We build strapping lines for sawmills and board works. Crews still lay the timber bearers under each pack by hand, beside moving loads. We need a palletizing robot arm with a gripper that takes bearers from a stack and lays them level on the conveyor. The arm must also accept other tools later.

It works two shifts in sawdust and damp, at 5 to 45 °C. Mill fitters must be able to change a motor or a tool cable within a shift, and free a trapped person with the drives off. Controls and cabinet are ours. We buy under a four-year framework with a fixed price.

The maker is a machine shop supplied by jobbing foundries. It can neither grind gear teeth nor line-bore.

| Need | Target or limit |
|---|---|
| Volume | 300 a year |
| Load at tool face, gripper included | 110 kg |
| Reach from swing axis | 2.4 m |
| Swing | at least 300°, 120°/s |
| Tool turn | at least 360°, 300°/s |
| Repeatability | 0.5 mm |
| Bearers | 700 to 800 mm long, 80 to 100 mm square, up to 8 kg |
| Uncertainty of stack height | 30 mm |
| Supply | 400 V, 3,670 W mean; air at 6 bar |
| Mass with gripper | at most 1,200 kg (site hoist) |
| Floor space, without plugs | at most 1,150 × 800 mm |
| Existing floor plate, from swing axis | eight M24 at (±305, ±225) and (±225, ±305) mm; two 16 mm guide sleeves at (±322, ±322) mm |
| Tool face | ISO 9409-1-125-11-M10 |
| Works cost without controls | €26,000 |

## Design

## What 110 kg at 2.4 m means

The load never has to tilt, so the arm needs three positioning axes and one turn about the vertical. I take a lower arm of 945 mm and an upper arm of 1,025 mm, with the shoulder 260 mm ahead of the swing axis and the tool 220 mm ahead of the wrist. With the angle between the arms limited to 155°, reach is 260 + √(945² + 1,025² + 2 × 945 × 1,025 × cos 25°) + 220 = 2,403 mm.

## Where the motors go

| Option | At the brief's limits | Verdict |
|---|---|---|
| Gantry | needs columns on both sides of the conveyor | exceeds the floor space |
| Elbow motor at the elbow | reducer and motor parts add 56 kg: 56 × 9.81 × 0.945 = 519 N m at the shoulder | leaves under 5% of the shoulder's rating |
| Counterweight for the shoulder | 3,000 N m at 0.6 m needs 510 kg | exceeds the hoist |
| Extra servo to level the tool | one more motor, reducer and drive | costs more than two links |
| Both arm motors on the shoulder line, levelling by links | light arm, four servos | chosen |

A crank of 400 mm and a parallel rod drive the upper arm. The shoulder then lifts everything through the lower arm alone. With an estimated 155 kg of upper arm, wrist and links, that is 265 × 9.81 × 0.945 = 2,460 N m. The lower arm adds about 570, for about 3,000 N m in all. At the elbow the load takes 110 × 9.81 × 1.025 = 1,106 N m, and the arm's weight brings that to an estimated 1,900.

Both axes use the same 185:1 cycloidal reducer, rated 3,700 N m and 7,000 peak. The motor gives 24 × 185 = 4,440 N m before losses, and its brake holds 35 × 185 = 6,475. Nine M16 screws of grade 12.9, at 125 kN each on an 80 mm radius, hold 9 × 125 × 0.15 × 80 = 13,500 N m by friction.

The rod has a limit of its own. At 25° or 155° between the arms its lever shrinks to 400 × sin 25° = 169 mm, where peak torque would load it with 41 kN. The controller has to cap elbow torque there, so that the motor loads the rod with no more than the 17.5 kN it gets when square to the crank.

## Keeping the bearer level

Two links and a plate on the elbow carry the frame's attitude to the wrist. Their levers are 300 mm long, at 155° and 40° from forward, which puts them nearly square to their links at mid-travel. At the worst end the upper link still has 300 × sin 20° = 103 mm. The load's 237 N m about the wrist then makes 2.3 kN in the link. With about 100 N m from the wrist's own weight, and doubled for motion, that becomes 2 × 337 / 0.103 = 6.5 kN.

## Swinging with the cables in the middle

A motor on the swing axis would force the cables round the outside. A hollow 37:1 reducer leaves room for a cable tube of 80 mm bore, and the motor stands aside, driving through gears of 30, 60 and 120 teeth. That makes 148:1, or 24 × 148 = 3,550 N m against the reducer's 2,500 rating.

The gears are where the ban on tooth grinding bites. I use steel that is already quenched and tempered, finish-hob it on the ground bore, and never quench it afterwards. At rated torque the pinion's teeth carry 2,500 / 148 / 0.030 = 563 N over 26 mm. Thinning each gear by 0.05 mm costs 0.11 mm of lost motion at full reach.

## Joints for castings that flex

- **Shoulder.** Without line boring, each cheek is bored from its own side, the second after probing the first. A ball bearing with C4 play between crank and lower arm takes up part of the remaining error.
- **Elbow.** Tapered roller bearings sit on two journals, which a tie rod clamps against a spacer. Slit taper sleeves lock the journals in the fork without pulling its prongs together.
- **Wrist.** Nose and housing are both open forks, which the thrust of tapered bearings would spread. Sealed spherical roller bearings follow the cheeks instead.

The wrist's 51:1 drive is rated 210 N m. A 110 kg load with a 0.4 m radius of gyration has 17.6 kg m², and reaches 400°/s in about 0.6 s.

## Gripping bearers by their ends

One jaw pulls in 25 mm with 630 N and stops at its end of stroke, which fixes the bearer's position. The other follows over 200 mm with 480 N. Together they take lengths from 646 to 846 mm. At a friction of 0.3 the two ends hold 288 N, against 157 N for 8 kg lifted at 1 g. Pressed at the middle of its contact, the long jaw loads its guide with 480 × 0.104 = 50 N m, of 60 allowed; a crooked end that bears on its tip alone would make 63. The jaws must therefore be 20 mm shorter, for 480 × 0.112 = 54 N m at the tip. They reach 56 mm below the pads now and 36 mm then, so an 80 mm bearer touches the conveyor first. Two sprung posts let the beam rise 40 mm on a high stack.

## Materials at 300 a year

The cost aim settles on cored iron castings, one motor size for three axes and one reducer for two. Aluminium limbs would need about 2.4 times the second moment for the same stiffness.

| Pieces | Material | Process and what it asks |
|---|---|---|
| Base, frame, arms, crank, rod, plate, links, wrist housing, gear covers | ductile iron | sand casting; draft, 3 mm stock on machined faces |
| Motor and brake housings | aluminium A356 | sand casting, bored; stators shrunk in |
| Swing gears | 42CrMo4 | turned, finish-hobbed |
| Motor shafts, journals, rod shafts, link and idler pins, shoulder stop pin | 42CrMo4 | turned |
| Tool flange, taper and rod sleeves, spacers, pinion washer, swing stop pin, guide posts | C45 | turned |
| Cable tube | S235 | turned |
| Caps, shaft guards, adapter plate | aluminium 6061 | turned |
| Motor lids, gland plates, cable tray | aluminium 5052 | laser-cut flat |
| Brackets, base cover, connector plate, shelf, top plate, jaws | S235 | laser-cut, bent where needed |
| Gripper's long beam | S235 tube | sawn, end caps welded |
| Upper beam, jaw carrier, fingers, button guard | aluminium 6061 | sawn or cut from plate, milled |
| Gaskets | NBR | die-cut |
| Shims | stainless steel 304 | cut from sheet |
| Post springs | spring steel | coiled |
| Two circuit boards | FR4 | etched, placed |

Reducers, stators, rotors, brakes, resolvers, bearings, seals, cylinders, valves and connectors are bought.

## Cables and hoses

Each motor has one power and one signal cable. In the swing axis they run loose for 880 mm, so 165° of swing twists them 188° a metre; the thickest is allowed 199. From the upper arm to the gripper, the tool's cable and hose form a separate harness, because they wear fastest there.

## Building and servicing

The swing reducer goes on the base, then the frame. Lower arm and crank are hoisted between the cheeks, and the reducers pushed in from outside, followed by covers and motors. Upper arm, rod, plate, wrist, links and gripper follow, then the harnesses. A motor's cables unplug under its lid, and the plugs pass out through its side window. Four buttons release one brake each from a service supply; each lies 6 mm deep in a well of its own.

## Check against the brief

| Target | Verdict |
|---|---|
| 110 kg at 2.4 m | reach met, 2,403 mm; holding torque met by estimate, 3,000 of 3,700 N m; strength at peak torque to be tested |
| Swing | met: 300° as asked, 330° if a twist test clears the cables; 145°/s for 120°/s, at 3,577 of 4,000 rpm |
| Tool turn | met at the joint: 600° for 360° and 400°/s for 300°/s; reach and life of the hose loop at both ends to be tested |
| Repeatability | to be tested; the swing gears use 0.11 mm |
| Bearers | lengths met; crooked ends overload the long jaw's guide until the jaws are shortened; grip on wet timber and crooked ends to be tested |
| Stack height | met, 40 mm of float for 30 mm |
| Supply | 400 V and 6 bar met; mean power to be tested |
| Mass | met by estimate, 953 of 1,200 kg; first arm to be weighed |
| Floor space | met at the base, about 1,015 × 720 of 1,150 × 800 mm; the arm's motors overhang it, about 1.2 m across |
| Floor plate, tool face | met: 26 mm holes for the eight M24 and 16 mm sleeve holes at the plate's positions; eleven M10 on 125 mm |
| Two shifts, sawdust, damp, temperature | to be tested; life of reducers and bearings to be worked out for the mill's cycle |
| Service within a shift, release of a person | service to be tested; release not met until the shoulder and elbow motors have a hand drive, then to be tested |
| 300 a year | machine hours per arm to be worked out before release, then to be tested in production |
| €26,000 | not costed, so no four-year price can be fixed yet; served by iron castings, hobbed gears, shared motors and reducers, and levelling links |

Weak spots that stay open:

- The reducer seats are toleranced to 0.05 mm, closer than the machine usually holds, so every frame is measured, and trial frames must first show that probing holds it. Even two good seats may stand 0.05 mm apart, while the shoulder bearing's 0.06 to 0.10 mm of play allows 0.03 to 0.05 mm, less its press fit. These tolerances have to be worked out together, and the bearing's fit eased if they clash.
- Cable twist is close to its limit. The controller has to keep the swing to ±150°, for 170° a metre and still the 300° asked, unless a twist test clears 165°.
- The wrist has no hard stop and relies on counted turns. A miscount would tear the tool's cable and hose, so a trailing stop has to be added between wrist housing and tool flange.

Besides these and the jaws, two things must change before release. The model still has the longer jaws and the rod, bearings, shafts and forks not yet worked out for a closing brake, and it lacks the hand drive on both motors:

- The rod depends on a torque cap in the buyer's controller, which is still to be agreed and does not cover a brake that closes in motion. If the arms then run on to their dampers, the rod's lever shrinks to 126 mm and the brake can put 6,475 / 0.126 = 51 kN on it, and reducer friction adds more, so the rod, its bearings, shafts and forks have to be worked out for this load and made heavier where they fall short.
- Without a counterweight, the arm can sink when a shoulder or elbow brake is released or its motor taken off, so it has to be slung or propped first. A trapped person cannot wait for that: both motors need a hand drive that turns them against the closed brake, with 35 + 3,000 / 185 = 51 N m plus friction, so that the brake holds the arm whenever the hand lets go.

design.py (build123d, millimetres) builds the pieces and their assembly, and ends with product, the parts list, where each made piece names the folder of its shop programs. Its other words: bodies: what moves as one, the first standing still; joins: how the copies of a body hold; joints: a tree, each at 0 in the pose drawn; stops: copies that meet at the end of a range; loops: pins that close a linkage; couples: gears, screws, belts and cables; springs: their two ends; order: each copy with the way it comes from, and how far; show: about six seconds of the product at work; stands: false if it is held, hung or bolted down; mounted: what a wall, door or bench holds; yearly: how many are made in a year; spec: the ratings, loads, sizes and flows of such a product; drives: what moves each axis; tools: tool points with their payload; unit: two parts of one bought reducer or screw; harnesses: wires and cables with their ends, holds and runs, cut to length; tolerances: datums, sizes and fits that matter, by piece. Part 1 of 5:

FILE: design.py
"""Four-axis palletizing robot, 110 kg at 2.4 m, with a gripper for timber bearers.

The arm points along +x with all axes at zero; its right side is -y. A casting is a form less its cores, and is then machined feature by feature.
"""

import functools
import math
from types import SimpleNamespace as Sizes

from build123d import *


# ---------------------------------------------------------------- axes and linkage
SHOULDER_OUT, SHOULDER_UP = 260, 742.5
LOWER_ARM, UPPER_ARM, CRANK = 945, 1025, 400
FLANGE_OUT, FLANGE_DOWN = 220, 251.5
LEVER, REAR_LEVER_ANGLE, FRONT_LEVER_ANGLE = 300, 155, 40
UP, DOWN, FRONT, REAR, LEFT, RIGHT = (Vector(v) for v in ((0, 0, 1), (0, 0, -1), (1, 0, 0), (-1, 0, 0), (0, 1, 0), (0, -1, 0)))
SHOULDER = Vector(SHOULDER_OUT, 0, SHOULDER_UP)
ELBOW = SHOULDER + UP * LOWER_ARM
WRIST = ELBOW + FRONT * UPPER_ARM
FLANGE = WRIST + FRONT * FLANGE_OUT + DOWN * FLANGE_DOWN
REAR_LEVER, FRONT_LEVER = ((FRONT * LEVER).rotate(Axis.Y, -angle) for angle in (REAR_LEVER_ANGLE, FRONT_LEVER_ANGLE))
TAIL = REAR * CRANK

# ---------------------------------------------------------------- shop sizes
DRAFT, STOCK = 1.1, 3
SLOPE = math.tan(math.radians(DRAFT))
SLIP, PRESS, LEAD_IN = 0.04, 0.05, 0.6
SNUG, TIGHT = 0.01, 0.03  # seats of small ball bearings, k5 and K7; other bearing seats, m6 and N7, and keyways, P9
PITCH = {3: 0.5, 4: 0.7, 5: 0.8, 6: 1, 8: 1.25, 10: 1.5, 12: 1.75, 16: 2}
CLEARANCE = {3: 3.4, 4: 4.5, 5: 5.5, 6: 6.6, 8: 9, 10: 11, 12: 13.5, 16: 17.5}
CAP_HEAD = {3: (5.5, 2.5), 4: (7, 3), 5: (8.5, 4), 6: (10, 5), 8: (13, 6), 10: (16, 8), 12: (18, 10), 16: (24, 14)}  # ISO 4762: head, key
BUTTON_HEAD = {4: (7.6, 2.2, 2.5), 5: (9.5, 2.75, 3), 6: (10.5, 3.3, 4), 8: (14, 4.4, 5)}  # ISO 7380: head, height, key
RIVET_NUTS = {6: (9, 13), 8: (11, 15)}  # thread: hole, length when set
SHIM = 0.5  # picked at assembly from 0.1 to 0.9
CORD, CORD_GROOVE, CORD_DEPTH = 3, 4, 2.3  # O-rings and their face grooves, ISO 3601
THIN_CORD, THIN_GROOVE, THIN_DEPTH = 2, 2.6, 1.5
GASKET, SQUEEZED = 2, 1.6
ZERO_PIN = Sizes(d=8, swing=-242, arms=180, wrist_d=6, wrist=(146, [11.25]))  # a gauge pin passes two reamed holes only while its axis stands at zero
BEARINGS = {"32012": (60, 95, 23), "32010": (50, 80, 20), "3209": (45, 85, 30.2), "3206": (30, 62, 23.8), "6022": (110, 170, 28),
            "6208": (40, 80, 18), "6207": (35, 72, 17), "6005": (25, 47, 12), "6004": (20, 42, 12), "BS2-2208": (40, 80, 28)}  # bore, outside, width
LOCK_NUTS = {6: (30, 1.5, 45, 7), 10: (50, 1.5, 70, 11), 15: (75, 2, 98, 13)}  # DIN 981: thread, pitch, outside, width

# ---------------------------------------------------------------- base
BASE = Sizes(radius=338, rim=125, neck=200, seat=165, wall=13, foot=30, well=128, ceiling=112, box_top=170, box_floor=18,
             anchor=(305, 225), anchor_d=26, sleeve=322, jack=(281, 318), arch=8, feet=(45, 135, 225, 315), ribs=(25, 65, 90, 115, 245, 270, 295, 335),
             foot_rib=99, rib_hole=324, flat=(327, 42))
FOOT_OUTLINE = [(250, -113, 10), (396, -113, 14), (509, 0, 22), (396, 113, 14), (250, 113, 10)]  # corners: x, y, radius
BOX_OUTLINE = [(-647, -267, 8), (-465, -267, 30), (-380, -170, 20), (-380, 170, 20), (-465, 267, 30), (-647, 267, 8)]
BOX = Sizes(rear=-620, front=-402, porch=243, window=(-212, 212, 39, 146, 12), entry_z=66, entry_hole=(-28, 28, 46, 86, 10), entry_screws=(39, 19))  # walls and openings
BOX_ROOM = [(-600, -243, 14), (-475, -243, 20), (BOX.front, -160, 15), (BOX.front, 160, 15), (-475, 243, 20), (-600, 243, 14)]
COVER_OUTLINE = [(BOX.rear, -262, 5), (-467, -262, 25), (-384, -168, 15), (-384, 168, 15), (-467, 262, 25), (BOX.rear, 262, 5)]
COVER_T, COVER_SCREWS = 3, [(x, side * y) for x, y in ((-610, 56), (-610, 168), (-610, 253), (-490, 253), (-402, 175), (-393, 60)) for side in (1, -1)]
PLATE_OUTLINE = (-234, 234, 19, 167, 8)  # connector plate
PLATE_SCREWS = [(y, z) for y in (-224, -112, 0, 112, 224) for z in (29, 157)] + [(y, 93) for y in (-224, 224)]
TRAY = Sizes(x=-75, size=(550, 120), belly=(120, 150), thick=4, recess=4.5, screws=(267, 40))  # under the cables' bend below axis 1
STOP_PIN_X, STOP_POCKET_Z = 228, 56
STOP_PIN = Sizes(d=50, tip=(36, 42), foot=2, swing=238, keeper=33, notch=(220, 303), shoulder=169, shoulder_at=(71, 828))

# ---------------------------------------------------------------- frame and swing drive
FRAME = Sizes(inner=152, outer=235, seat=215, lug=238, skirt=228, ring=215, bottom=245, face=290, floor=405, screw_seat=393, wall=16,
              screws=(0, 35, 50, 66, 92, 188, 207, 226, 245, 294, 316, 338), window=(272, 495), block=(381, -86, 596), skirt_holes=(315, range(-170, 91, 20)))
ELBOW_BLOCK = Sizes(plan=(358, 406, 102, 165, 7), foot=450, top=602, pad_y=128, rear_pad_z=576)
PAD = Sizes(width=40, long=80, short=40, steel=10, high=25)  # polyurethane on a steel plate
ELBOW_STOPS = (-21.5, 121.5)  # the angles at which the crank's lugs meet their pads
CHEEK_PAD = Sizes(outline=(362, 396, 545, 590, 8), left=18, right=FRAME.lug - FRAME.outer)  # the frame lies on the right pad and the link lug for machining, so these are level
LIFTING_EAR = Sizes(outline=[(422, 850, 37), (290, 880, 20), (392, 765, 20)], thick=25, hole=38)
CHEEK_FRONT = [(150, 422, 60), (380, 455, 30), (SHOULDER_OUT, SHOULDER_UP, 170)]  # circles that the outline wraps: x, z, radius (negative: hollow)
RIGHT_CHEEK = [*CHEEK_FRONT, (SHOULDER_OUT + REAR_LEVER.X, SHOULDER_UP + REAR_LEVER.Z, 42), (-40, 690, -90), (58, 392, 30)]
LEFT_CHEEK = [*CHEEK_FRONT, (82, 392, 30)]
HEEL = Sizes(outline=[(-80, 392), (45, 392), (45, 570), (30, 570), (-10, 422, 70)], y=(FRAME.inner + 3, 202), x={-1: 31, 1: 57})  # a gusset that leads each cheek's pull into the turret
OIL_RING = (160, 194, 272, 348, 10)  # the cored ring in the turret: radii, floor, roof, corner; the cheeks stand on the solid iron above it
MODULE, BACKLASH, PINION_TEETH, IDLER_TEETH, WHEEL_TEETH, GEAR_WIDTH, GEAR_Z = 2, 0.05, 30, 60, 120, 24, 342
TRAIN_ANGLE, MOTOR_ANGLE, IDLER_PIN, IDLER_RIB, IDLER_PLAY, WHEEL_WEB = 140, 125, 35, 2, 0.4, (6, 18)
IDLER_OUT = MODULE * (WHEEL_TEETH + IDLER_TEETH) / 2
PINION_OUT = IDLER_OUT + MODULE * (IDLER_TEETH + PINION_TEETH) / 2
IDLER, PINION = ((FRONT * out).rotate(Axis.Z, TRAIN_ANGLE) for out in (IDLER_OUT, PINION_OUT))
TUBE_D, TUBE_BORE, WHEEL_PILOT, WHEEL_CIRCLE = 90, 80, 104, 117
ARCH = Sizes(x=110, y=-55, z=520, span=170)  # the three large motors' cables rise from axis 1 through a loose guide, and arch down into their clamp
BRACKET_SCREWS = [(ARCH.x + x, ARCH.y - 65) for x in (-95, 95)]

# ---------------------------------------------------------------- arms; rows: along, from and to in the parting plane, from and to across it, corner radius
LOWER_ARM_ROWS = [(0, -110, 110, -128, 99, 16), (70, -98, 124, -128, 101, 16), (160, -62, 134, -122, 103, 16), (280, -37, 137, -103, 103, 16),
                  (450, -37, 135, -103, 103, 16), (550, -34, 126, -103, 103, 16), (640, -30, 114, -106, 106, 16), (760, -32, 94, -118, 118, 16),
                  (860, -42, 68, -129, 129, 16), (945, -48, 48, -132, 132, 16)]
LOWER = Sizes(wall=18, hub=122, left_leg=(66, 103), right_leg=-92, fork=(85, 138), boss=58, window=(45, 545, 210, 66), clamps=(215, 395), clamp_x=50, dampers=(376, 569),
              lug=(-75, -22, 336, 396, 12), earth=(96, 500))
TAPER = Sizes(bore=90, cone=(85, 76), z=(88, 133), proud=1, slit=4)  # the elbow journals' cones of 1:5 and their slit sleeves
UPPER_ARM_ROWS = [(-400, -46, 46, -58, 58, 14), (-304, -6, 76, -60, 60, 16), (-170, 0, 124, -62, 62, 18), (-90, 0, 164, -62, 62, 18), (-25, 4, 198, -62, 62, 18),
                  (110, 24, 170, -62, 62, 18), (220, 40, 148, -62, 62, 18), (330, 32, 139, -62, 62, 18), (570, 6, 117, -62, 62, 18),
                  (760, -17, 96, -62, 62, 18), (920, -36, 66, -59, 59, 16), (1025, -45, 45, -57, 57, 14)]
UPPER_ROOM_ROWS = [*UPPER_ARM_ROWS[:-2], *((x, low, high, -37, 37, r) for x, low, high, _, _, r in UPPER_ARM_ROWS[-2:])]  # the side walls thicken into the nose's prongs
UPPER = Sizes(wall=11, hub=(62, 82), nose=(53, 62), slot=27, abutment=72, clamps=((430, 76), (755, 40)), sockets=(505, 68),
              holes=((250, 121), (246, 81), (730, 67), (725, 27)), earth=(548, 62), rib=69, pads=((-306, 70, 92), (720, -26, -8)), stud=(330, 0, 112),
              windows=((-278, 42, 70, 34, 0), (95, 102, 175, 40, -4), (630, 56, 124, 42, -7), (872, 22, 110, 40, -8)))  # x, z, length, height, slant
UPPER_RIBS = ([(-212, 19, 5), (-30, 21, 9)], [(30, 29, 10), (226, 59, 6)])  # along the lower edge, fore and aft of the hub
CRANK_ROWS = [(-400, -62, 62, -50, 46, 14), (-325, -58, 100, -78, 36, 14), (-265, -14, 138, -100, 26, 14), (-205, 42, 146, -112, 30, 10),
              (-150, 58, 146, -122, 56, 10), (-60, 80, 145, -140, 98, 10), (0, 112, 143, -146, 98, 10)]  # the rib runs out under the hub, on the lower lug
CRANK_RELIEF = [(-50, -126, 100), (135, -126), (135, 125), (-290, 125), (-290, 44), (-176, -19, 60)]  # the room that the lower arm sweeps, over the web's rib
CRANK_LUGS = ([(-100, -50, 10), (35, -190, 20), (75, -190, 8), (75, -50, 10)], [(20, -115.5, 10), (162, -115.5, 10), (176, -86, 14), (98, 60, 10), (20, 60, 10)])  # as they stand at their stops
OUTPUT_Y, HUB_Y, CRANK_Y = 138, 143, 106  # reducer's output face, hub's rim, crank's inner face
FORK = Sizes(inner=34, outer=70, boss=56, bore=55, head=66, lock=41)
ROD_OUTLINE = [(30, 0, 10), (-4, 190, 400), (-4, 755, 400), (30, 945, 10), (-36, 945, 10), (-52, 755, 400), (-52, 190, 400), (-36, 0, 10)]
ROD_GROOVE = [(4, 80, 9), (-17, 192, 400), (-17, 753, 400), (4, 865, 9), (-28, 865, 9), (-39, 755, 400), (-39, 190, 400), (-28, 80, 9)]
ROD = Sizes(eye=58, width=56, thick=48)
LOWER_LINK_OUTLINE = [(30, 8, 8), (-32, 200, 300), (-32, 745, 300), (30, 937, 8), (-24, 955, 8), (-82, 755, 350), (-82, 190, 350), (-24, -10, 8)]
LOWER_LINK_GROOVE = [(-16, 76, 6), (-48, 197, 320), (-48, 748, 320), (-16, 869, 6), (-33, 874, 6), (-66, 751, 335), (-66, 194, 335), (-33, 71, 6)]
UPPER_LINK_OUTLINE = [(0, -34, 8), (130, -21, 400), (895, -21, 400), (1025, -34, 8), (1025, 34, 8), (895, 21, 400), (130, 21, 400), (0, 34, 8)]
LINK = Sizes(eye=45, width=44, thick=26, gap=2, spacer=8, lug=30, pin=32, head=42)
PLATE = Sizes(middle=204, thick=28, hub=(154, 240), hub_r=52, front=190, front_back=228, shoulder=(182, 200))
PLATE_WINDOW = [(-52, 70, 22), (42, 84, 20), (158, 160, 9), (-196, 122, 12)]
PLATE_GROOVE = [(-210, 147, 7), (172, 196, 7)]
WRIST_CHEEK = [(122, -140, 24), (236, -142, 22), (328, -50, -80), (FRONT_LEVER.X, FRONT_LEVER.Z, 38), (112, 70, -45), (0, 0, 49)]
WRIST_RIMS = ([(66, 18, 10), (112, 70, 71), (187, 116, 10), (112, 70, -51)], [(118, -146, 9), (190, -147, 9)])
WRIST_LOW_CHEEK = [(122, -140, 24), (220, -142, 22), (0, 0, 49)]
WRIST_RIB = [(124, -139, 12), (214, -141, 12), (0, 0, 36)]  # inside each cheek, from the pivot boss to the deck
WRIST_DECK = [(112, -104, 8), (250, -104, 40), (308, -36, 60), (308, 36, 60), (250, 104, 40), (112, 104, 8)]
HAND = Sizes(inner=66, rib=74, wall=(94, 120), boss=(53, 122), lug=142, deck=(-127.5, -167.5), neck=80, seat=-197.5, recess=(88, 104), journal=58, abutment=47, circle=74)

# ---------------------------------------------------------------- motors; z from the flange's face toward the lid
LARGE = Sizes(name="Motor", side=178, flange=182, flange_t=20, circle=215, screw=12, flute=13, pilot=130, pilot_h=8, spigot=4, length=160, end=279, lid=6,
              stator=150, shrink=0.24, bore=92, stack=(50, 135), winding=15, front="6208", rear="6207", front_z=9, seal=(38, 62, 8), cap=(110, 97, 5), shield=182,
              stub=32, stub_length=45, key=(10, 8, 28), collar=50, rotor_seat=45, brake_seat=30, brake_key=(8, 7, 18), brake=(114, 50), brake_circle=100, brake_screw=6,
              resolver=(52, 20), resolver_seat=17, resolver_screw=8, ties=(77, 42), tie=6, lid_screw=5, gland=264, plugs=18, terminal=(40, 42, 70), lead_hole=(65, 14),
              cable=10.1, leads=(165, 165, 32, 16, 125), earth=(65, 4), lengths=Sizes(flange=40, tie=130, brake=70, lid=16))
SMALL = Sizes(name="Wrist motor", side=114, flange=118, flange_t=12, circle=130, screw=8, flute=9, pilot=80, pilot_h=7, spigot=3, length=100, end=186, lid=4,
              stator=90, shrink=0.15, bore=54, stack=(36, 84), winding=9, front="6005", rear="6004", front_z=7, seal=(22, 35, 7), cap=(69, 61, 4), shield=116,
              stub=19, stub_length=35, key=(6, 6, 20), collar=32, rotor_seat=28, brake_seat=17, brake_key=(5, 5, 12), brake=(68, 28), brake_circle=59, brake_screw=4,
              resolver=(28, 16), resolver_seat=10, resolver_screw=5, ties=(49, 28), tie=4, lid_screw=4, gland=171, plugs=13, terminal=(25, 25, 42), lead_hole=(39, 9),
              cable=6.9, leads=(110, 110, 22, 11, 75), earth=(38, 3), lengths=Sizes(flange=25, tie=90, brake=40, lid=10))
# shrink: a stator's interference in its H7 bore. The aluminium outgrows it by 0.00001 a kelvin, and still grips it at 145 C; cold, it bears up to 95 MPa, so the housings are in the T6 temper.
REGISTER, STATOR_KEY = 3, (6, 12, 3, 4)  # spigots of brake and resolver; the set screw that pins a stator: thread, length, its dog's length and diameter
BEARING_CAP = Sizes(face=-3, floor=2, gap=0.4)  # its flange stands clear of the recess's floor, so that its screws clamp the bearing
GLAND = Sizes(power=(20, -13), signal=(16, 15), plate=(74, 28), thick=6, window=(44, 16), screws=31)  # power and signal: thread, place along the plate
SIGNAL_CABLE, TOOL_CABLE, AIR_HOSE, EARTH_WIRE = 8, 6.8, 8, 3.5
PHASE_PITCH, PLUG_RISE, CUP_WALL = 7.5, 3, 1.5
WIDE_WASHERS = {5: (5.3, 15, 1.2), 8: (8.4, 24, 2)}  # DIN 9021
THICK_WASHER = (8.4, 21, 4)  # DIN 7349

# ---------------------------------------------------------------- cycloidal reducers; z from the output face inward
SWING = Sizes(name="Swing reducer", output=310, body=340, flange=390, flange_z=(90, 125), case=(15, 150), length=150, hole=131, discs=(52, 98), bearing=20,
              cranks=(104, 30), spur=(4, 16, 72), posts=(124, 16), case_circle=366, case_screw=12, case_screws=16, circle=276, screw=12,
              angles=[TRAIN_ANGLE - angle for angle in FRAME.screws], ratio=37)
ARM = Sizes(name="Arm reducer", output=215, body=250, flange=295, flange_z=(77, 102), case=(32, 107), length=118, hole=32, discs=(47, 85), bearing=12,
            nose=(208, 6, 16), face_rings=(130, 190), cranks=(52, 24), spur=(105, 117, 71), posts=(80, 14), case_circle=274, case_screw=10, case_screws=16, circle=160, screw=16,
            angles=[post + side for post in (60, 180, 300) for side in (-20, 0, 20)], ratio=185)
TURN = Sizes(name="Wrist reducer", output=120, body=134, flange=160, flange_z=(6, 32), case=(6, 60), length=65, hole=20, discs=(26, 46), bearing=8,
             seal=(120, 134, 7), drain=(123.75, 18), cranks=(30, 14), spur=(57, 64, 39), posts=(45, 8), case_circle=148, case_screw=5, case_screws=16, circle=100, screw=10,
             angles=[post + side for post in (60, 180, 300) for side in (-15, 15)], ratio=51)
GEAR_COVER = Sizes(flange=20, drum=250, length=65, room=220, wall=35, plugs=103)
TOOL = Sizes(d=160, circle=125, recess=80, thick=26, pilot=4, pin=10)  # ISO 9409-1-125-11-M10

# ---------------------------------------------------------------- gripper; z from the flange's face
ADAPTER_T, UPPER_BEAM = 12, (50, 425, 60)
UPPER_BEAM_SCREWS, UPPER_BEAM_PINS = (12, 22), ((14, 48), (-14, -48))
POST = Sizes(d=20, y=233, collar=(32, 18), block=(50, 40, 76), block_screws=(18, 20), travel=40, stud=23)
BUMPER = Sizes(d=30, high=40, y=95)
TOP_PLATE = Sizes(x=(-56, 34), length=510, thick=10, top=-152, screws=(-190, -55, 55, 190))
BEAM = Sizes(side=60, wall=4, radius=6, ends=(-400, 519), cap=3, top=-162, holes=((-80, 40), (156, 40), (471, 25)), end_hole=40)
BEAM_BOTTOM = BEAM.top - BEAM.side
SHELF_OUTLINE = [(-359, -72, 4), (20, -72, 4), (20, 72, 4), (-315, 72, 20), (-359, 28, 20)]  # in the flat
SHELF = Sizes(screws=(-50, 0, 50), screw_z=-46, holder=-315, holder_screws=24)
VALVES = Sizes(x=(-240, -65), width=110, high=80, screws=[(x, y) for x in (-225, -105) for y in (-40, 40)], inlet=(11, 45), outlets=(-36, -12, 12, 36))
FINGER_OUTLINE = [(30, 0, 2), (30, -104, 8), (-8, -104, 3), (-8, -134, 3), (78, -134, 6), (78, 0, 6)]
FINGER = Sizes(thick=20, y=(0, 217), screws=(-16, -44), pad=(14, 30, 22))
RODLESS = Sizes(ends=(-385, 110), width=44, high=40, slide=(-345, -215), slide_t=14, stroke=200, ports=(55, 75))
GUIDED = Sizes(ends=(335, 480), width=60, high=70, plate=(507, 519), bore=40, rod=16, stroke=25, ports=(362, 382))
JAW = Sizes(width=55, length=98, thick=8, screws=12, z=BEAM.top - 126)
CARRIER = Sizes(y=(-352, -215), width=45, high=25, screws=[(x, y) for x in (-12, 12) for y in (-315, -235)])
SENSOR_Y = 296

# ---------------------------------------------------------------- electrics
CLAMP = Sizes(height=40, top=60, length=30, screws=44, width=60, main=33, arm=18, branch=18, twin=(15, 15), apart=11, wrist=17, trumpet=36)
GUIDE = Sizes(top=70, screws=62, width=76, bore=48)
MEASURING_BOARD, BRAKE_BOARD, STANDOFF = (110, 80), (100, 64), 12
MEASURING_BOARD_AT, BRAKE_BOARD_AT, BATTERY_AT = (-505, 128), (-150, 108), (-505, -120)
BUTTON_PITCH, PANEL_T, GROMMET_PITCH = 20, 4, 12.5
GUARD = Sizes(length=106, width=25, thick=15, hole=18, screws=46)
PANEL = Sizes(power=(0, 66), measuring=(150, 122), tool=(45, 112), brake=(-190, 55), air=(-72, 62), earth=(190, 60), vent=(100, 122))  # y and z on the connector plate


# ================================================================ places
def on(point, normal=UP, x_dir=None):
    """A place whose z points along normal, out of the face that it lies on."""
    normal = Vector(normal)
    return Plane(Vector(point), x_dir or (LEFT if abs(normal.X) > 0.9 else FRONT), normal).location


def level(z):
    return Pos(0, 0, z)


def under(z):
    """A place on the z axis that looks down."""
    return on((0, 0, z), DOWN)


def circle_of(place, diameter, angles):
    """Places on a bolt circle: at these angles, or so many evenly spaced."""
    angles = [360 * k / angles for k in range(angles)] if isinstance(angles, int) else angles
    return [place * Rot(0, 0, angle) * Pos(diameter / 2, 0, 0) for angle in angles]


def grid_of(place, x, y):
    """Places at +-x, +-y."""
    return [place * Pos(u, v, 0) for u in sorted({-x, x}) for v in sorted({-y, y})]


def moved(places, by):
    return [place * by for place in places]


def listed(places):
    return [places] if isinstance(places, Location) else list(places)


# ================================================================ outlines and cast bodies
def wrapped(circles, inset=0.0):
    """The outline that runs anticlockwise round circles (x, y, radius), like a belt; a negative radius is a hollow."""
    rounds = [(Vector(x, y), r - inset if r else 0) for x, y, r in circles]
    lines = []
    for (a, ra), (b, rb) in zip(rounds, rounds[1:] + rounds[:1]):
        out = (b - a).normalized().rotate(Axis.Z, -math.degrees(math.acos((ra - rb) / (b - a).length)))
        lines.append((a + out * ra, b + out * rb))
    edges = []
    for (start, end), (onward, _) in zip(lines, lines[1:] + lines[:1]):
        edges.append(Edge.make_line(start, end))
        if (onward - end).length > 1e-6:
            edges.append(Edge.make_tangent_arc(end, end - start, onward))
    return Wire(edges)


def cornered(corners):
    """The circles that round the corners (x, y, radius) of an anticlockwise polygon."""
    circles = []
    for k, (x, y, *radius) in enumerate(corners):
        here, r = Vector(x, y), sum(radius)
        back, ahead = ((Vector(*corners[(k + step) % len(corners)][:2]) - here).normalized() for step in (-1, 1))
        centre = here + (back + ahead) * (r / back.cross(ahead).length) if r else here
        circles.append((centre.X, centre.Y, math.copysign(r, ahead.cross(back).Z)))
    return circles


def outline(corners):
    return Face(wrapped(cornered(corners)))


def oblong(x0, x1, y0, y1, r):
    return [(x0, y0, r), (x1, y0, r), (x1, y1, r), (x0, y1, r)]


def rim(solid, z):
    return [edge for edge in solid.edges() if abs(edge.position_at(0.3).Z - z) < 1e-4 and abs(edge.position_at(0.8).Z - z) < 1e-4]


def slab(circles, z0, z1, edge=(0, 0), parting=0, at=Plane.XY):
    """An outline drawn from z0 to z1 with draft away from the parting; edge: the radius at each end."""
    parting = min(max(parting, z0), z1)
    solid = Solid.make_loft([level(z) * wrapped(circles, abs(z - parting) * SLOPE) for z in sorted({z0, parting, z1})], ruled=True)
    for z, radius in zip((z0, z1), edge):
        if radius:
            solid = solid.fillet(radius, rim(solid, z))
    return at * solid


def spun(corners, at=Plane.XY):
    """A body of revolution from the corners (radius, z, rounding) of its half section."""
    return at * Solid.revolve(Plane.XZ * outline(corners), 360, Axis.Z)


def boss(radius, z0, z1, edge=(0, 0), at=Plane.XY):
    """A round boss with draft away from z = 0."""
    parting = min(max(0, z0), z1)
    waist = [(radius, 0)] if z0 < 0 < z1 else []
    return spun([(0, z0), (radius - (parting - z0) * SLOPE, z0, edge[0]), *waist, (radius - (z1 - parting) * SLOPE, z1, edge[1]), (0, z1)], at)


def rod(d, z0, z1, at=Plane.XY):
    return at * Solid.make_cylinder(d / 2, z1 - z0, Plane.XY.offset(z0))


def prism(corners, z0, z1, at=Plane.XY):
    return at * Solid.extrude(level(z0) * outline(corners), UP * (z1 - z0))


def side_view(point=(0, 0, 0)):
    """The plane of the arm as seen from its right: x forward, y up, z to the right."""
    return on(point, RIGHT)


def window(x, z, length, height, slant, reach):
    """The core of an oval window through both side walls."""
    return slab([(-(length - height) / 2, 0, height / 2 + 1), ((length - height) / 2, 0, height / 2 + 1)], -reach, reach, at=side_view((x, 0, z)) * Rot(0, 0, slant))


def row_at(rows, x):
    """The section at x, on smooth curves through the rows that never overshoot them."""
    rates = [[(v - u) / (b[0] - a[0]) for u, v in zip(a, b)] for a, b in zip(rows, rows[1:])]
    slopes = [rates[0], *([2 * p * q / (p + q) if p * q > 0 else 0 for p, q in zip(a, b)] for a, b in zip(rates, rates[1:])), rates[-1]]
    k = max(k for k in range(len(rates)) if rows[k][0] <= x + 1e-6)
    h = rows[k + 1][0] - rows[k][0]
    t = (x - rows[k][0]) / h
    return [(1 + 2 * t) * (1 - t) ** 2 * a + t * (1 - t) ** 2 * h * p + t * t * (3 - 2 * t) * b + t * t * (t - 1) * h * q
            for a, b, p, q in zip(rows[k], rows[k + 1], slopes[k], slopes[k + 1])]


def limb(rows, wall=0, span=None, at=Plane.XY, slope=SLOPE, pitch=45):
    """A cast limb lofted along x through sections pitch apart, with draft from the parting at z = 0; with a wall, the room inside it."""
    start, end = span or (rows[0][0], rows[-1][0])
    count, sections = max(round((end - start) / pitch), 14), []
    for k in range(count + 1):
        x, y0, y1, z0, z1, r = row_at(rows, start + (end - start) * k / count)
        y0, y1, z0, z1, r = y0 + wall, y1 - wall, z0 + wall, z1 - wall, max(r - wall, 8)
        corners = [(y0, 0), (y0 - z0 * slope, z0, r), (y1 + z0 * slope, z0, r), (y1, 0), (y1 - z1 * slope, z1, r), (y0 + z1 * slope, z1, r)]
        sections.append(Plane.YZ.offset(x) * wrapped(cornered(corners)))
    return at * Solid.make_loft(sections)


def blend(part, radius):
    """Fillets the seam that the last feature made."""
    fillet(part.edges(Select.NEW), radius)


# ================================================================ features; each works on the part being built, and notes itself for the machines
FEATURES = []


def note(kind, name, places=(), **sizes):
    FEATURES.append(Sizes(kind=kind, name=name, places=listed(places), **sizes))


def cut(tool, places):
    with Locations(*listed(places)):
        add(tool, mode=Mode.SUBTRACT)


def cast(form, cores=()):
    add(form)
    for core in cores:
        add(core, mode=Mode.SUBTRACT)
    note("cast", "casting", form=form, cores=cores)


def faced(name, places, d, stock=STOCK + 1, hole=0):
    """Takes the stock off a round face."""
    cut(rod(d, 0, stock), places)
    note("faced", name, places, d=d, stock=stock, hole=hole)


def pocket(name, places, length, width, depth, radius):
    cut(Solid.extrude(Face(wrapped([(-(length - width) / 2, 0, radius), ((length - width) / 2, 0, radius)])), DOWN * depth) if width == 2 * radius
        else prism(oblong(-length / 2, length / 2, -width / 2, width / 2, radius), -depth, 0), places)
    note("pocket", name, places, length=length, width=width, depth=depth, radius=radius)


def bored(name, places, d, depth, hole=0, fit=False, lead=None):
    """A flat-bottomed bore, opened from a hole that is there; a fit is H7 and has a lead-in."""
    lead = LEAD_IN * fit if lead is None else lead
    mouth = [(d / 2, -lead), (d / 2 + lead, 0)] if lead else [(d / 2, 0)]
    cut(spun([(0, -depth), (d / 2, -depth), *mouth, (0, 0)]), places)
    note("bored", name, places, d=d, depth=depth, hole=hole, fit=fit, lead=lead)


def spigot(name, place, d, height, outer):
    """Leaves a pilot standing under place, and faces its shoulder out to outer."""
    cut(spun([(d / 2, -height), (outer / 2, -height), (outer / 2, 0), (d / 2 - LEAD_IN, 0), (d / 2, -LEAD_IN)]), place)
    note("spigot", name, place, d=d, height=height, outer=outer, lead=LEAD_IN)


def drill_shape(d, depth):
    return [(0, -depth - d / 2 * math.tan(math.radians(20))), (d / 2, -depth)]


def drilled(name, places, d, depth, reamed=False, sink=0):
    mouth = [(d / 2, (d - sink) / 2), (sink / 2, 0)] if sink else [(d / 2, 0)]
    cut(spun([*drill_shape(d, depth), *mouth, (0, 0)]), places)
    note("drilled", name, places, d=d, depth=depth, reamed=reamed, sink=sink)


def tapped(name, places, d, depth, pitch=None, through=False):
    """A thread, drawn at its major diameter; a blind one is drilled three pitches deeper."""
    pitch = pitch or PITCH[d]
    core = round((d - pitch + 0.01) * 10) / 10
    floor = [(0, -depth)] if through else [*drill_shape(core, depth + 3 * pitch), (core / 2, -depth)]
    cut(spun([*floor, (d / 2, -depth), (d / 2, 0), (0, 0)]), places)
    note("tapped", name, places, d=d, depth=depth, pitch=pitch, core=core, through=through)


def zero_mark(places):
    """One of the two dots that line up when the wrist is at zero"""
    drilled("zero mark", moved(listed(places), level(1)), 3, 3)


def zero_hole(places, depth, d=ZERO_PIN.d):
    drilled("zero pin hole", places, d, depth, reamed=True)


def circlip_groove(place, bore, d, width):
    """DIN 472; place lies on the flank that bears."""
    cut(rod(d, 0, width), place)
    note("recess", "circlip groove", place, bore=bore, d=d, width=width)


def stepped(start, steps):
    """The corners (radius, z) of steps (diameter, z where it ends); a cone has two diameters."""
    ends = lambda d: d if isinstance(d, tuple) else (d, d)
    return list(dict.fromkeys((size / 2, z) for (d, end), begin in zip(steps, [start] + [z for _, z in steps]) for size, z in zip(ends(d), (begin, end))))


def turned(start, outside, inside=0, edge=LEAD_IN):
    """A round part along z, from its steps outside and its bore or steps inside; outer corners are chamfered where there is room."""
    inside = inside if isinstance(inside, list) else [(inside, outside[-1][1])]
    corners = [Vector(p) for p in stepped(start, outside) + stepped(start, inside)[::-1]]
    profile = []
    for k, here in enumerate(corners):
        back, ahead = corners[k - 1] - here, corners[(k + 1) % len(corners)] - here
        size = min(edge, 0.4 * back.length, 0.4 * ahead.length)
        as_drilled = k >= 2 * len(outside) and here.X <= 12.5 and start < here.Y < outside[-1][1]
        broken = here.X > 0 and ahead.cross(back).Z > 0 and size >= 0.2 and not as_drilled
        profile += [(p.X, p.Y) for p in ([here + back.normalized() * size, here + ahead.normalized() * size] if broken else [here])]
    revolve(Plane.XZ * outline(profile), Axis.Z)
    note("turned", "profile", profile=profile)


def threaded(d, pitch, start, shoulder):
    """An outside thread from its free end at start, with a relief groove under the shoulder."""
    relief, root = 2 * pitch, d - 1.5 * pitch
    z0, z1 = sorted((shoulder, shoulder + math.copysign(relief, start - shoulder)))
    add(spun(oblong(root / 2, d / 2, z0, z1, 0)), mode=Mode.SUBTRACT)
    note("threaded", f"thread M{d}x{pitch}", d=d, pitch=pitch, start=start, shoulder=shoulder, relief=relief, root=root)


# ================================================================ base
def clamp_screws(place, block=CLAMP):
    return grid_of(place, 0, block.screws / 2)


def board_holes(place, size):
    return grid_of(place, size[0] / 2 - 5, size[1] / 2 - 5)


def plate_screws(x):
    return [on((x, y, z), REAR) for y, z in PLATE_SCREWS]


CABLE_ENTRY = on((BOX.front - (200 - BOX.entry_z) * SLOPE, 0, BOX.entry_z), REAR.rotate(Axis.Y, DRAFT))
TRAY_SEAT = on((TRAY.x, 0, TRAY.recess), DOWN)
PIN_KEEPER = Pos(STOP_PIN_X + STOP_PIN.keeper, 0, STOP_POCKET_Z)
BASE_DRAIN = on((200, 38, BASE.well + 6), FRONT)
ANCHORS = [Rot(0, 0, angle - 45) * Pos(*spot, BASE.foot - 2) for angle in BASE.feet for spot in (BASE.anchor, BASE.anchor[::-1])]


def foot_rib(side):
    sections = [level(z) * wrapped(cornered(oblong(250, out, side * BASE.foot_rib - half, side * BASE.foot_rib + half, 8))) for z, out, half in ((20, 398, 12), (BASE.rim + 3, 342, 10))]
    rib = Solid.make_loft(sections, ruled=True)
    return rib.fillet(5, rim(rib, BASE.rim + 3))


def hollow(corners, floor, top=200, edge=8):
    """A pocket that opens upward, with draft."""
    return slab(cornered(corners), floor, top, (edge, 0), parting=top)


def base_form():
    with BuildPart() as part:
        add(spun([(0, -STOCK), (BASE.radius, -STOCK), (BASE.radius - 3, BASE.rim - 2, 14), (BASE.neck + 2, 142, 10), (BASE.neck, BASE.seat + STOCK), (0, BASE.seat + STOCK)]))
        for angle in BASE.ribs:
            add(Rot(0, 0, angle) * Pos(195, 0, 157) * Rot(0, 10, 0) * Solid.make_loft([level(z) * wrapped([(0, 0, r), (110, 0, r)]) for z, r in ((-25, 15), (0, 8))], ruled=True))
            blend(part, 6)
        for angle in BASE.feet:
            with Locations(Rot(0, 0, angle)):
                add(hollow(oblong(272, 420, -90, 90, 25), BASE.foot), mode=Mode.SUBTRACT)
                add(slab(cornered(FOOT_OUTLINE), -STOCK, BASE.foot, (0, 6), -STOCK))
                add([foot_rib(1), foot_rib(-1)])
        add(hollow(oblong(198, 420, -68, 68, 22), STOP_POCKET_Z + 2), mode=Mode.SUBTRACT)
        add([Rot(0, 0, angle) * hollow(oblong(BASE.flat[0], 400, -80, 80, 25), BASE.flat[1], edge=18) for angle in (90, 270)], mode=Mode.SUBTRACT)  # a shallow pocket in each flank
        add(slab(cornered(oblong(-400, -212, -175, 175, 20)), -STOCK, 160, (0, 12), -STOCK))  # cable tunnel
        add(slab(cornered(BOX_OUTLINE), -STOCK, BASE.box_top + STOCK, parting=-STOCK))
        blend(part, 10)
        add(hollow(BOX_ROOM, 14), mode=Mode.SUBTRACT)
        add(slab(cornered(oblong(-563, -446, -174, 174, 6)), 10, BASE.box_floor + STOCK))  # pad for board and battery
        add(boss(15, 150, BASE.box_top, (0, 3), Pos(ZERO_PIN.swing, 0, 0)))
    return part.part


def base_core():
    """The room under the base and the tunnel to the rear box"""
    inner = BASE.radius - BASE.wall - 2
    with BuildPart() as part:
        add(spun([(0, -60), (inner, -60), (inner, BASE.rim - 15, 10), (BASE.neck + 4, 126, 6), (BASE.neck - 12, BASE.ceiling, 6), (38, BASE.ceiling), (38, BASE.well + STOCK),
                  (SWING.body / 2 - STOCK, BASE.well + STOCK), (SWING.body / 2 - STOCK - 1.5, 200), (0, 200)]))
        for angle in BASE.feet:
            add(prism(oblong(254, 420, -108, 108, 40), -70, 150, Rot(0, 0, angle)), mode=Mode.SUBTRACT)
        add(prism(oblong(182, 420, -86, 86, 35), -70, 150), mode=Mode.SUBTRACT)
        add([prism(oblong(BASE.flat[0] - BASE.wall, 400, -120, 120, 0), -70, 150, Rot(0, 0, angle)) for angle in (90, 270)], mode=Mode.SUBTRACT)
        add([prism(oblong(280, 350, -140, 140, 10), -60, BASE.arch, Rot(0, 0, angle)) for angle in (0, 90, 270)])  # arches between the feet
        add(prism(oblong(*BOX.entry_hole), -415, -350, Plane.YZ))
        add(prism(oblong(-157, 157, 13, 144, 14), -384, -232, Plane.YZ))
    return part.part


def porch_core():
    """Forms the rear wall's outside and its window"""
    with BuildPart() as part:
        add(prism(oblong(-700, BOX.rear - STOCK, -BOX.porch, BOX.porch, 4), 12, 200))
        add(prism(oblong(*BOX.window), -640, -590, Plane.YZ))
    return part.part


def make_base():
    with BuildPart() as part:
        cast(base_form(), [base_core(), porch_core()])
        pocket("underside", on((-145, 0, -STOCK - 1), DOWN), 1090, 800, STOCK + 1, 40)
        pocket("tray seats", grid_of(TRAY_SEAT * level(TRAY.recess), TRAY.size[0] / 2 - 23, 0), 48, TRAY.size[1] + 2, TRAY.recess, 10)
        tapped("tray screws", grid_of(TRAY_SEAT, *TRAY.screws), 5, 10)
        pocket("cover seat", Pos(-520, 0, BASE.box_top + STOCK + 1), 320, 600, STOCK + 1, 40)
        pocket("board pad", Pos(-504, 0, BASE.box_floor + STOCK + 1), 126, 356, STOCK + 1, 10)
        pocket("plate seat", on((BOX.rear - STOCK - 1, 0, 101), REAR), 476, 170, STOCK + 1, 10)
        faced("reducer seat", level(BASE.seat), 2 * BASE.neck + 8, hole=SWING.body - 10)
        bored("reducer pilot", level(BASE.seat), SWING.body, BASE.seat - BASE.well, hole=74, fit=True)
        bored("cable tube seat", level(BASE.well), TUBE_D, 13, hole=74, fit=True)
        bored("cable way", level(BASE.well - 13), TUBE_BORE, 4, hole=74)
        tapped("reducer screws", circle_of(level(BASE.seat), SWING.case_circle, SWING.case_screws), SWING.case_screw, 24)
        faced("anchor seats", ANCHORS, 48)
        bored("anchor holes for M24", ANCHORS, BASE.anchor_d, BASE.foot - 1.5)
        drilled("guide sleeve seats", grid_of(under(0), BASE.sleeve, BASE.sleeve), 16, BASE.foot + 2, reamed=True)  # two of them take the floor plate's sleeves
        tapped("jacking screws", grid_of(under(0), *BASE.jack), 12, BASE.foot, through=True)
        rib_tops = [top for angle in BASE.feet for top in grid_of(Rot(0, 0, angle) * Pos(BASE.rib_hole, 0, BASE.rim + 3), 0, BASE.foot_rib)]
        tapped("holes in the foot ribs", [top for top in rib_tops if top.position.X > -BASE.neck], 8, 14)  # the two rearmost ribs run into the cable tunnel
        bored("stop pin seat", on((STOP_PIN_X, 0, 0), DOWN), STOP_PIN.d, STOP_POCKET_Z + 11, fit=True)
        faced("keeper seat", PIN_KEEPER, 30)
        tapped("keeper screw", PIN_KEEPER, 8, 19)
        zero_hole(Pos(ZERO_PIN.swing, 0, BASE.box_top), 16)
        tapped("oil drain", BASE_DRAIN, 12, 12, 1.5)
        drilled("oil way", BASE_DRAIN, 8, 36)
        tapped("cover screws", [Pos(*spot, BASE.box_top) for spot in COVER_SCREWS], 6, 13)
        tapped("plate screws", plate_screws(BOX.rear), 6, 12)
        tapped("cable entry screws", grid_of(CABLE_ENTRY, *BOX.entry_screws), 6, 12)
        tapped("board posts", board_holes(Pos(*MEASURING_BOARD_AT, BASE.box_floor), MEASURING_BOARD), 3, 8)
        tapped("battery screws", grid_of(Pos(*BATTERY_AT, BASE.box_floor), 0, 34), 3, 8)
    return part.part


# ================================================================ frame
def cheek(side, y):
    """A place on the shoulder line that looks out of the left (1) or right (-1) cheek; its y points up."""
    return on(SHOULDER + LEFT * side * y, LEFT * side, REAR * side)


def motor_screws(place, motor):
    return circle_of(place, motor.circle, (45, 135, 225, 315))


def motor_seat(place, motor, hole):
    """Pilot bore, O-ring seat and four threads for a motor's flange."""
    bored("motor O-ring seat", place, motor.pilot + 2 * CORD_GROOVE, CORD_DEPTH, hole=hole)
    bored("motor pilot", place * level(-CORD_DEPTH), motor.pilot, motor.pilot_h, hole=hole, fit=True)
    tapped("motor screws", motor_screws(place, motor), motor.screw, 2 * motor.screw)


def pad_screws(place, length):
    return grid_of(place, 0, length / 2 - 10)


def link_lug(place, back):
    """The bore for a link pin under the lug's face at place, and the seat for its head in the lug's back."""
    bored("link pin head seat", place * under(-back), LINK.head + 2, back - LINK.lug)
    bored("link pin bore", place, LINK.pin, LINK.lug + 0.5, fit=True)


SWING_SCREWS = circle_of(Pos(), SWING.circle, FRAME.screws)
SWING_MOTOR = Pos(PINION + UP * FRAME.floor) * Rot(0, 0, MOTOR_ANGLE)
FRAME_LUG = side_view(SHOULDER + REAR_LEVER + RIGHT * FRAME.lug)
SHOULDER_STOP = side_view((STOP_PIN.shoulder_at[0], -FRAME.outer, STOP_PIN.shoulder_at[1]))
FRAME_CLAMPS = [on((30, 92, FRAME.floor), UP, Vector(-2, 1, 0)), on((190, 100, FRAME.floor), UP, Vector(1, 2, 0))]
FRAME_PLUGS = [Pos(-60, -70, FRAME.floor), on(PINION + UP * 312, DOWN), on((-185, 292, 358), LEFT)]
SHOULDER_PAD = Pos(FRAME.block)
ELBOW_PADS = [on((ELBOW_BLOCK.plan[0] + (ELBOW_BLOCK.rear_pad_z - ELBOW_BLOCK.foot) * SLOPE, ELBOW_BLOCK.pad_y, ELBOW_BLOCK.rear_pad_z), REAR.rotate(Axis.Y, DRAFT)),
              on((sum(ELBOW_BLOCK.plan[:2]) / 2, ELBOW_BLOCK.pad_y, ELBOW_BLOCK.top), UP, LEFT)]
PIN_NOTCH = Rot(0, 0, STOP_PIN.notch[0]) * Pos(STOP_PIN_X, 0, 0)
IDLER_SEAT, IDLER_TOE = 333, 319


def elbow_block():
    return slab(cornered(oblong(*ELBOW_BLOCK.plan)), ELBOW_BLOCK.foot, ELBOW_BLOCK.top, (0, 3))


def frame_form():
    with BuildPart() as part:
        add(slab(RIGHT_CHEEK, 0, FRAME.outer, (0, 14), at=side_view()))
        add(slab(LEFT_CHEEK, -FRAME.outer, 0, (14, 0), at=side_view()))
        add(boss(LINK.eye + 1, FRAME.inner - 10, FRAME.lug + STOCK, at=side_view(SHOULDER + REAR_LEVER)))
        between = [(-300, FRAME.floor + STOCK, 30), (235, FRAME.floor + STOCK, 60), (345, 462, 60), (520, 462, 30), (520, 1000, 30), (-300, 1000, 30)]
        room = prism(between, -FRAME.inner, FRAME.inner)
        add(side_view() * room.fillet(10, rim(room, -FRAME.inner) + rim(room, FRAME.inner)), mode=Mode.SUBTRACT)
        add(spun([(0, FRAME.bottom), (FRAME.skirt, FRAME.bottom, 5), (FRAME.skirt, 345, 8), (FRAME.ring, 350, 6), (FRAME.ring, FRAME.floor + STOCK, 8), (0, FRAME.floor + STOCK)]))
        blend(part, 6)
        for side, x in HEEL.x.items():
            span = sorted(-side * y for y in HEEL.y)
            heel = prism(HEEL.outline, *span)
            add(side_view(FRONT * x) * heel.fillet(5, rim(heel, span[0]) + rim(heel, span[1])))
        add(slab([(*tuple(IDLER * 0.6)[:2], 100), (PINION.X, PINION.Y, 128)], 309, FRAME.floor + STOCK, (12, 0), FRAME.floor + STOCK))  # swing gear case
        add(prism(oblong(-300, -100, 294, 320, 0), 300, 420), mode=Mode.SUBTRACT)  # the flat that it lies on for machining
        add(slab(cornered(oblong(-226, -203, -30, 30, 6)), 216, FRAME.bottom + 10, (3, 0), FRAME.bottom + 10))  # stop lug
        add(slab([(ZERO_PIN.swing, 0, 14), (-224, 0, 18)], 220, FRAME.bottom + 15, (3, 3), FRAME.bottom + 15))  # zero lug
        add(boss(STOP_PIN.d / 2 + 5, FRAME.bottom - 10, STOP_PIN.notch[1], (0, 5), PIN_NOTCH), mode=Mode.SUBTRACT)  # swung over the stop pin, it lets that out
        add(slab(cornered(oblong(356, 406, -165, -40, 12)), 450, FRAME.block[2] + STOCK, (0, 5)))  # block for the shoulder's pad
        blend(part, 6)
        add(elbow_block())
        for side in (1, -1):
            span = sorted(side * y for y in (FRAME.inner + 1, FRAME.inner + 1 + LIFTING_EAR.thick))
            add(slab(LIFTING_EAR.outline, *span, (4, 4), at=side_view()))
            add(rod(LIFTING_EAR.hole, *span, side_view() * Pos(*LIFTING_EAR.outline[0][:2])), mode=Mode.SUBTRACT)
            add(slab([(0, ZERO_PIN.arms, 17), (-22, 150, 14), (22, 150, 14)], span[0] + 2, span[1] - 2, (3, 3), at=side_view(SHOULDER)))  # zero lug
        right, left = (slab(cornered(oblong(*CHEEK_PAD.outline)), FRAME.outer - 5, FRAME.outer + high, (0, 2), at=side_view()) for high in (CHEEK_PAD.right, CHEEK_PAD.left))
        add([right, left.mirror(Plane.XZ)])
    return part.part


def frame_cores():
    with BuildPart() as gear_room:
        add(spun(oblong(*OIL_RING)))
        add(rod(STOP_PIN.d + 10 + 2 * FRAME.wall, FRAME.bottom, FRAME.floor, PIN_NOTCH), mode=Mode.SUBTRACT)  # the wall behind the stop pin's notch
        add(prism(oblong(100, 300, -45, 45, 10), 311, 400, Rot(0, 0, TRAIN_ANGLE)), mode=Mode.SUBTRACT)
        add(spun([(0, 200), (178, 200), (178, FRAME.face - 8, 3), (SWING.output / 2 - STOCK, FRAME.face - 8), (SWING.output / 2 - STOCK, FRAME.face - STOCK),
                  (126, FRAME.face - STOCK), (126, 375, 4), (48, 375), (48, 440), (0, 440)]))
        add(slab([(90, 0, 72), (PINION_OUT, 0, 95)], 335, 370, (3, 3), 335, Rot(0, 0, TRAIN_ANGLE)))
        add(rod(76, 326, 440, Pos(PINION)))
    lug_back = boss(30, FRAME.inner - 10, FRAME.lug - LINK.lug - STOCK, (0, 4), side_view(SHOULDER + REAR_LEVER))
    windows = window(*FRAME.window, 140, 52, 0, FRAME.outer + 30)
    relief = slab(cornered([(92, 440, 20), (215, 440, 20), (348, 470, 20), (350, 606, 16), (300, 572, 60), (200, 578, 90), (106, 660, 10)]), FRAME.inner - 2, FRAME.outer - 26, (0, 10), at=side_view())
    return [gear_room.part, relief, relief.mirror(Plane.XZ), rod(ARM.body - 2 * STOCK, -FRAME.outer - 30, FRAME.outer + 30, side_view(SHOULDER)), windows, lug_back]

def make_frame():
    with BuildPart() as part:
        cast(frame_form(), frame_cores())
        bored("swing seal seat", under(FRAME.bottom), 372, 16, hole=354, fit=True)
        bored("swing reducer pilot", under(FRAME.face - 8), SWING.output, 8, hole=235, fit=True)
        drilled("swing reducer screws", moved(SWING_SCREWS, under(FRAME.face)), CLEARANCE[SWING.screw], FRAME.screw_seat - FRAME.face + 1)
        bored("screw head seats", moved(SWING_SCREWS, level(FRAME.floor + 9)), 20, FRAME.floor + 9 - FRAME.screw_seat)
        faced("floor", level(FRAME.floor), 214, hole=94)
        bored("cable tube seal seat", level(FRAME.floor), 110, 14, hole=94, fit=True)
        faced("swing motor seat", SWING_MOTOR, 260, hole=74)
        motor_seat(SWING_MOTOR, LARGE, 74)
        bored("idler pin seat", Pos(IDLER + UP * FRAME.floor), IDLER_PIN, FRAME.floor - IDLER_SEAT, fit=True)
        bored("idler pin toe", Pos(IDLER + UP * IDLER_SEAT), 25, IDLER_SEAT - IDLER_TOE, fit=True, lead=0)
        pocket("cable bracket seat", Pos(ARCH.x - 3, ARCH.y - 58, FRAME.floor + 2 * STOCK), ARCH.span + 78, 44, 2 * STOCK, 10)
        tapped("cable bracket screws", [Pos(*spot, FRAME.floor) for spot in BRACKET_SCREWS], 6, 14)
        faced("clamp seats", FRAME_CLAMPS, 70)
        tapped("clamp screws", [screw for place in FRAME_CLAMPS for screw in clamp_screws(place)], 6, 13)
        faced("plug seats", FRAME_PLUGS[1:], 22)
        tapped("oil filler", FRAME_PLUGS[0], 12, 31, 1.5, through=True)
        tapped("oil drain", FRAME_PLUGS[1], 12, 15, 1.5, through=True)
        tapped("oil level", FRAME_PLUGS[2], 12, 30, 1.5, through=True)
        pocket("pad seat", SHOULDER_PAD * level(STOCK + 1), 62, PAD.long + 2, STOCK + 1, 6)
        tapped("pad screws", pad_screws(SHOULDER_PAD, PAD.long) + [screw for pad in ELBOW_PADS for screw in pad_screws(pad, PAD.short)], 6, 13)
        tapped("holes for range stops", moved(circle_of(level(FRAME.skirt_holes[0]), 2 * FRAME.skirt, FRAME.skirt_holes[1]), on((0, 0, 0), FRONT)), 12, 16)
        for side in (1, -1):  # each cheek is cut from its own side, the second probed in the first one's bore, in place of line boring
            bored("reducer flange seat", cheek(side, FRAME.outer + 1), ARM.flange + 3, FRAME.outer + 1 - FRAME.seat, hole=ARM.body - 8)
            bored("reducer pilot", cheek(side, FRAME.seat), ARM.body, FRAME.seat - FRAME.inner + 1, hole=ARM.body - 8, fit=True)
            tapped("reducer screws", circle_of(cheek(side, FRAME.seat), ARM.case_circle, ARM.case_screws), ARM.case_screw, 24)
            zero_hole(cheek(side, FRAME.inner + LIFTING_EAR.thick - 1) * Pos(0, ZERO_PIN.arms, 0), LIFTING_EAR.thick - 2)
        faced("link lug", FRAME_LUG, 96)
        link_lug(FRAME_LUG, LINK.lug + STOCK + 1)
        bored("shoulder stop seat", SHOULDER_STOP, STOP_PIN.d, FRAME.outer - FRAME.inner + 0.5, fit=True)
        zero_hole(Pos(ZERO_PIN.swing, 0, 0) * under(220), 42)
    return part.part


# ================================================================ lower arm and crank, about the shoulder line
ALONG_LOWER_ARM = Plane((0, 0, 0), UP, LEFT)
LOWER_CLAMPS = [on((LOWER.clamp_x, 82, z), RIGHT, UP) for z in LOWER.clamps]
LOWER_EARTH = on((LOWER.earth[0], row_at(LOWER_ARM_ROWS, LOWER.earth[1])[4] - LOWER.wall, LOWER.earth[1]), RIGHT, DOWN)
ELBOW_DAMPERS = [on((round(row_at(LOWER_ARM_ROWS, z)[1]) + 1.5, 0, z), REAR) for z in LOWER.dampers]  # the rod's eyes meet them


def clamp_pads(places):
    """Keeps a core clear of the pads that harness clamps sit on."""
    cut(slab(cornered(oblong(-22, 22, -34, 34, 8)), -12, 0, parting=-12), places)


def clamp_holes(places, wall):
    """Screw holes from outside the arm to the clamps inside."""
    mouths = [screw * under(-wall) for place in places for screw in clamp_screws(place)]
    faced("clamp screw seats", mouths, 14, stock=3)
    drilled("clamp screws", mouths, CLEARANCE[6], wall + 1)


def output_seat(place, depth=33, through=False):
    """Pilot and threads for an arm reducer's carrier; place lies on the hub's rim."""
    faced("hub rim", place, 250, hole=60)
    bored("reducer pilot", place, ARM.nose[0], HUB_Y - OUTPUT_Y, hole=60, fit=True)
    tapped("reducer screws", circle_of(place * level(OUTPUT_Y - HUB_Y), ARM.circle, ARM.angles), ARM.screw, depth, through=through)


def output_recess(place):
    cut(spun([(0, -2), (ARM.nose[0] / 2 - STOCK - 1, -2), (ARM.nose[0] / 2 - STOCK, STOCK), (0, STOCK)]), place)


def lower_arm_form():
    with BuildPart() as part:
        add(limb(LOWER_ARM_ROWS, at=ALONG_LOWER_ARM))
        add(boss(LOWER.hub, -LOWER.left_leg[1] - STOCK, HUB_Y + STOCK, at=side_view() * Rot(0, 0, -90)))
        output_recess(side_view(RIGHT * HUB_Y))
        add(boss(LOWER.boss + 2, -LOWER.fork[1] - STOCK, LOWER.fork[1] + STOCK, at=side_view(UP * LOWER_ARM) * Rot(0, 0, 90)))
        add(boss(15, 108, HUB_Y, (0, 3), side_view(UP * ZERO_PIN.arms)))
        add(slab(cornered(oblong(*LOWER.lug)), 76, 100, (4, 4), 76, side_view()))
    return part.part


def lower_arm_cores():
    with BuildPart() as room:
        add(limb(LOWER_ARM_ROWS, LOWER.wall, (135, 860), ALONG_LOWER_ARM))
        clamp_pads(LOWER_CLAMPS)
    inner = LOWER.fork[0]
    foot = prism([(LOWER.right_leg, -170, 20), (LOWER.left_leg[0], -170, 20), (LOWER.left_leg[0], 75, 60), (LOWER.right_leg, 75, 60)], -170, 180, Plane.YZ)
    throat = prism(oblong(-50, 108, LOWER.right_leg + 4, LOWER.left_leg[0] - 4, 20), 0, 150)
    front = prism([(-62, 640, 50), (62, 640, 50), (inner, 850, 200), (inner, 1040, 20), (-inner, 1040, 20), (-inner, 850, 200)], 20, 170, Plane.YZ)
    rear = prism([(-70, 690, 45), (70, 690, 45), (inner, 840, 200), (inner, 1040, 20), (-inner, 1040, 20), (-inner, 840, 200)], -100, 20, Plane.YZ)
    x, z, length, width = LOWER.window
    return [room.part, foot, throat, front, rear, window(x, z, length, width, 90, 135), boss(77, -135, -40, at=side_view()),
            boss(32, 60, 170, at=side_view()), boss(TAPER.bore / 2 - 2, -170, 170, at=side_view(UP * LOWER_ARM))]


def make_lower_arm():
    bore, outside, width = BEARINGS["6022"]
    with BuildPart() as part:
        cast(lower_arm_form(), lower_arm_cores())
        output_seat(side_view(RIGHT * HUB_Y))
        leg = on(LEFT * LOWER.left_leg[1], LEFT)
        faced("left leg", leg, 250, hole=148)
        bored("crank bearing seat", leg, outside, width + 3, hole=148, fit=True)
        for way in (LEFT, RIGHT):
            fork = on(UP * LOWER_ARM + way * LOWER.fork[1], way)
            faced("fork", fork, 124, hole=76)
        bored("journal bores", fork, TAPER.bore, 2 * LOWER.fork[1] + 0.5, hole=76, fit=True)
        clamp_holes(LOWER_CLAMPS, 20)
        tapped("earth screw", LOWER_EARTH * under(-LOWER.wall - 1), 6, LOWER.wall + 2, through=True)
        faced("damper seat", ELBOW_DAMPERS, 42)
        tapped("damper", ELBOW_DAMPERS, 8, LOWER.wall, through=True)
        tapped("lug", side_view((LOWER.lug[0] + 17, -100, sum(LOWER.lug[2:4]) / 2)), 10, 24, through=True)
        zero_hole(side_view(UP * ZERO_PIN.arms + RIGHT * HUB_Y), 20)
    return part.part


def rod_fork(centre, stock=12):
    """Faces, bores and lock screw of a fork for the parallel rod's shaft."""
    for way in (LEFT, RIGHT):
        faced("fork", on(centre + way * FORK.outer, way), 2 * FORK.boss + 4, stock, hole=46)
    mouth = side_view(centre + RIGHT * FORK.outer)
    bored("shaft head seat", mouth, FORK.head + 1, 5, hole=46)
    bored("rod shaft bores", mouth * level(-5), FORK.bore, 2 * FORK.outer - 4.5, hole=46, fit=True)
    tapped("lock screw", mouth * Pos(FORK.lock, 0, 0), 8, 16)
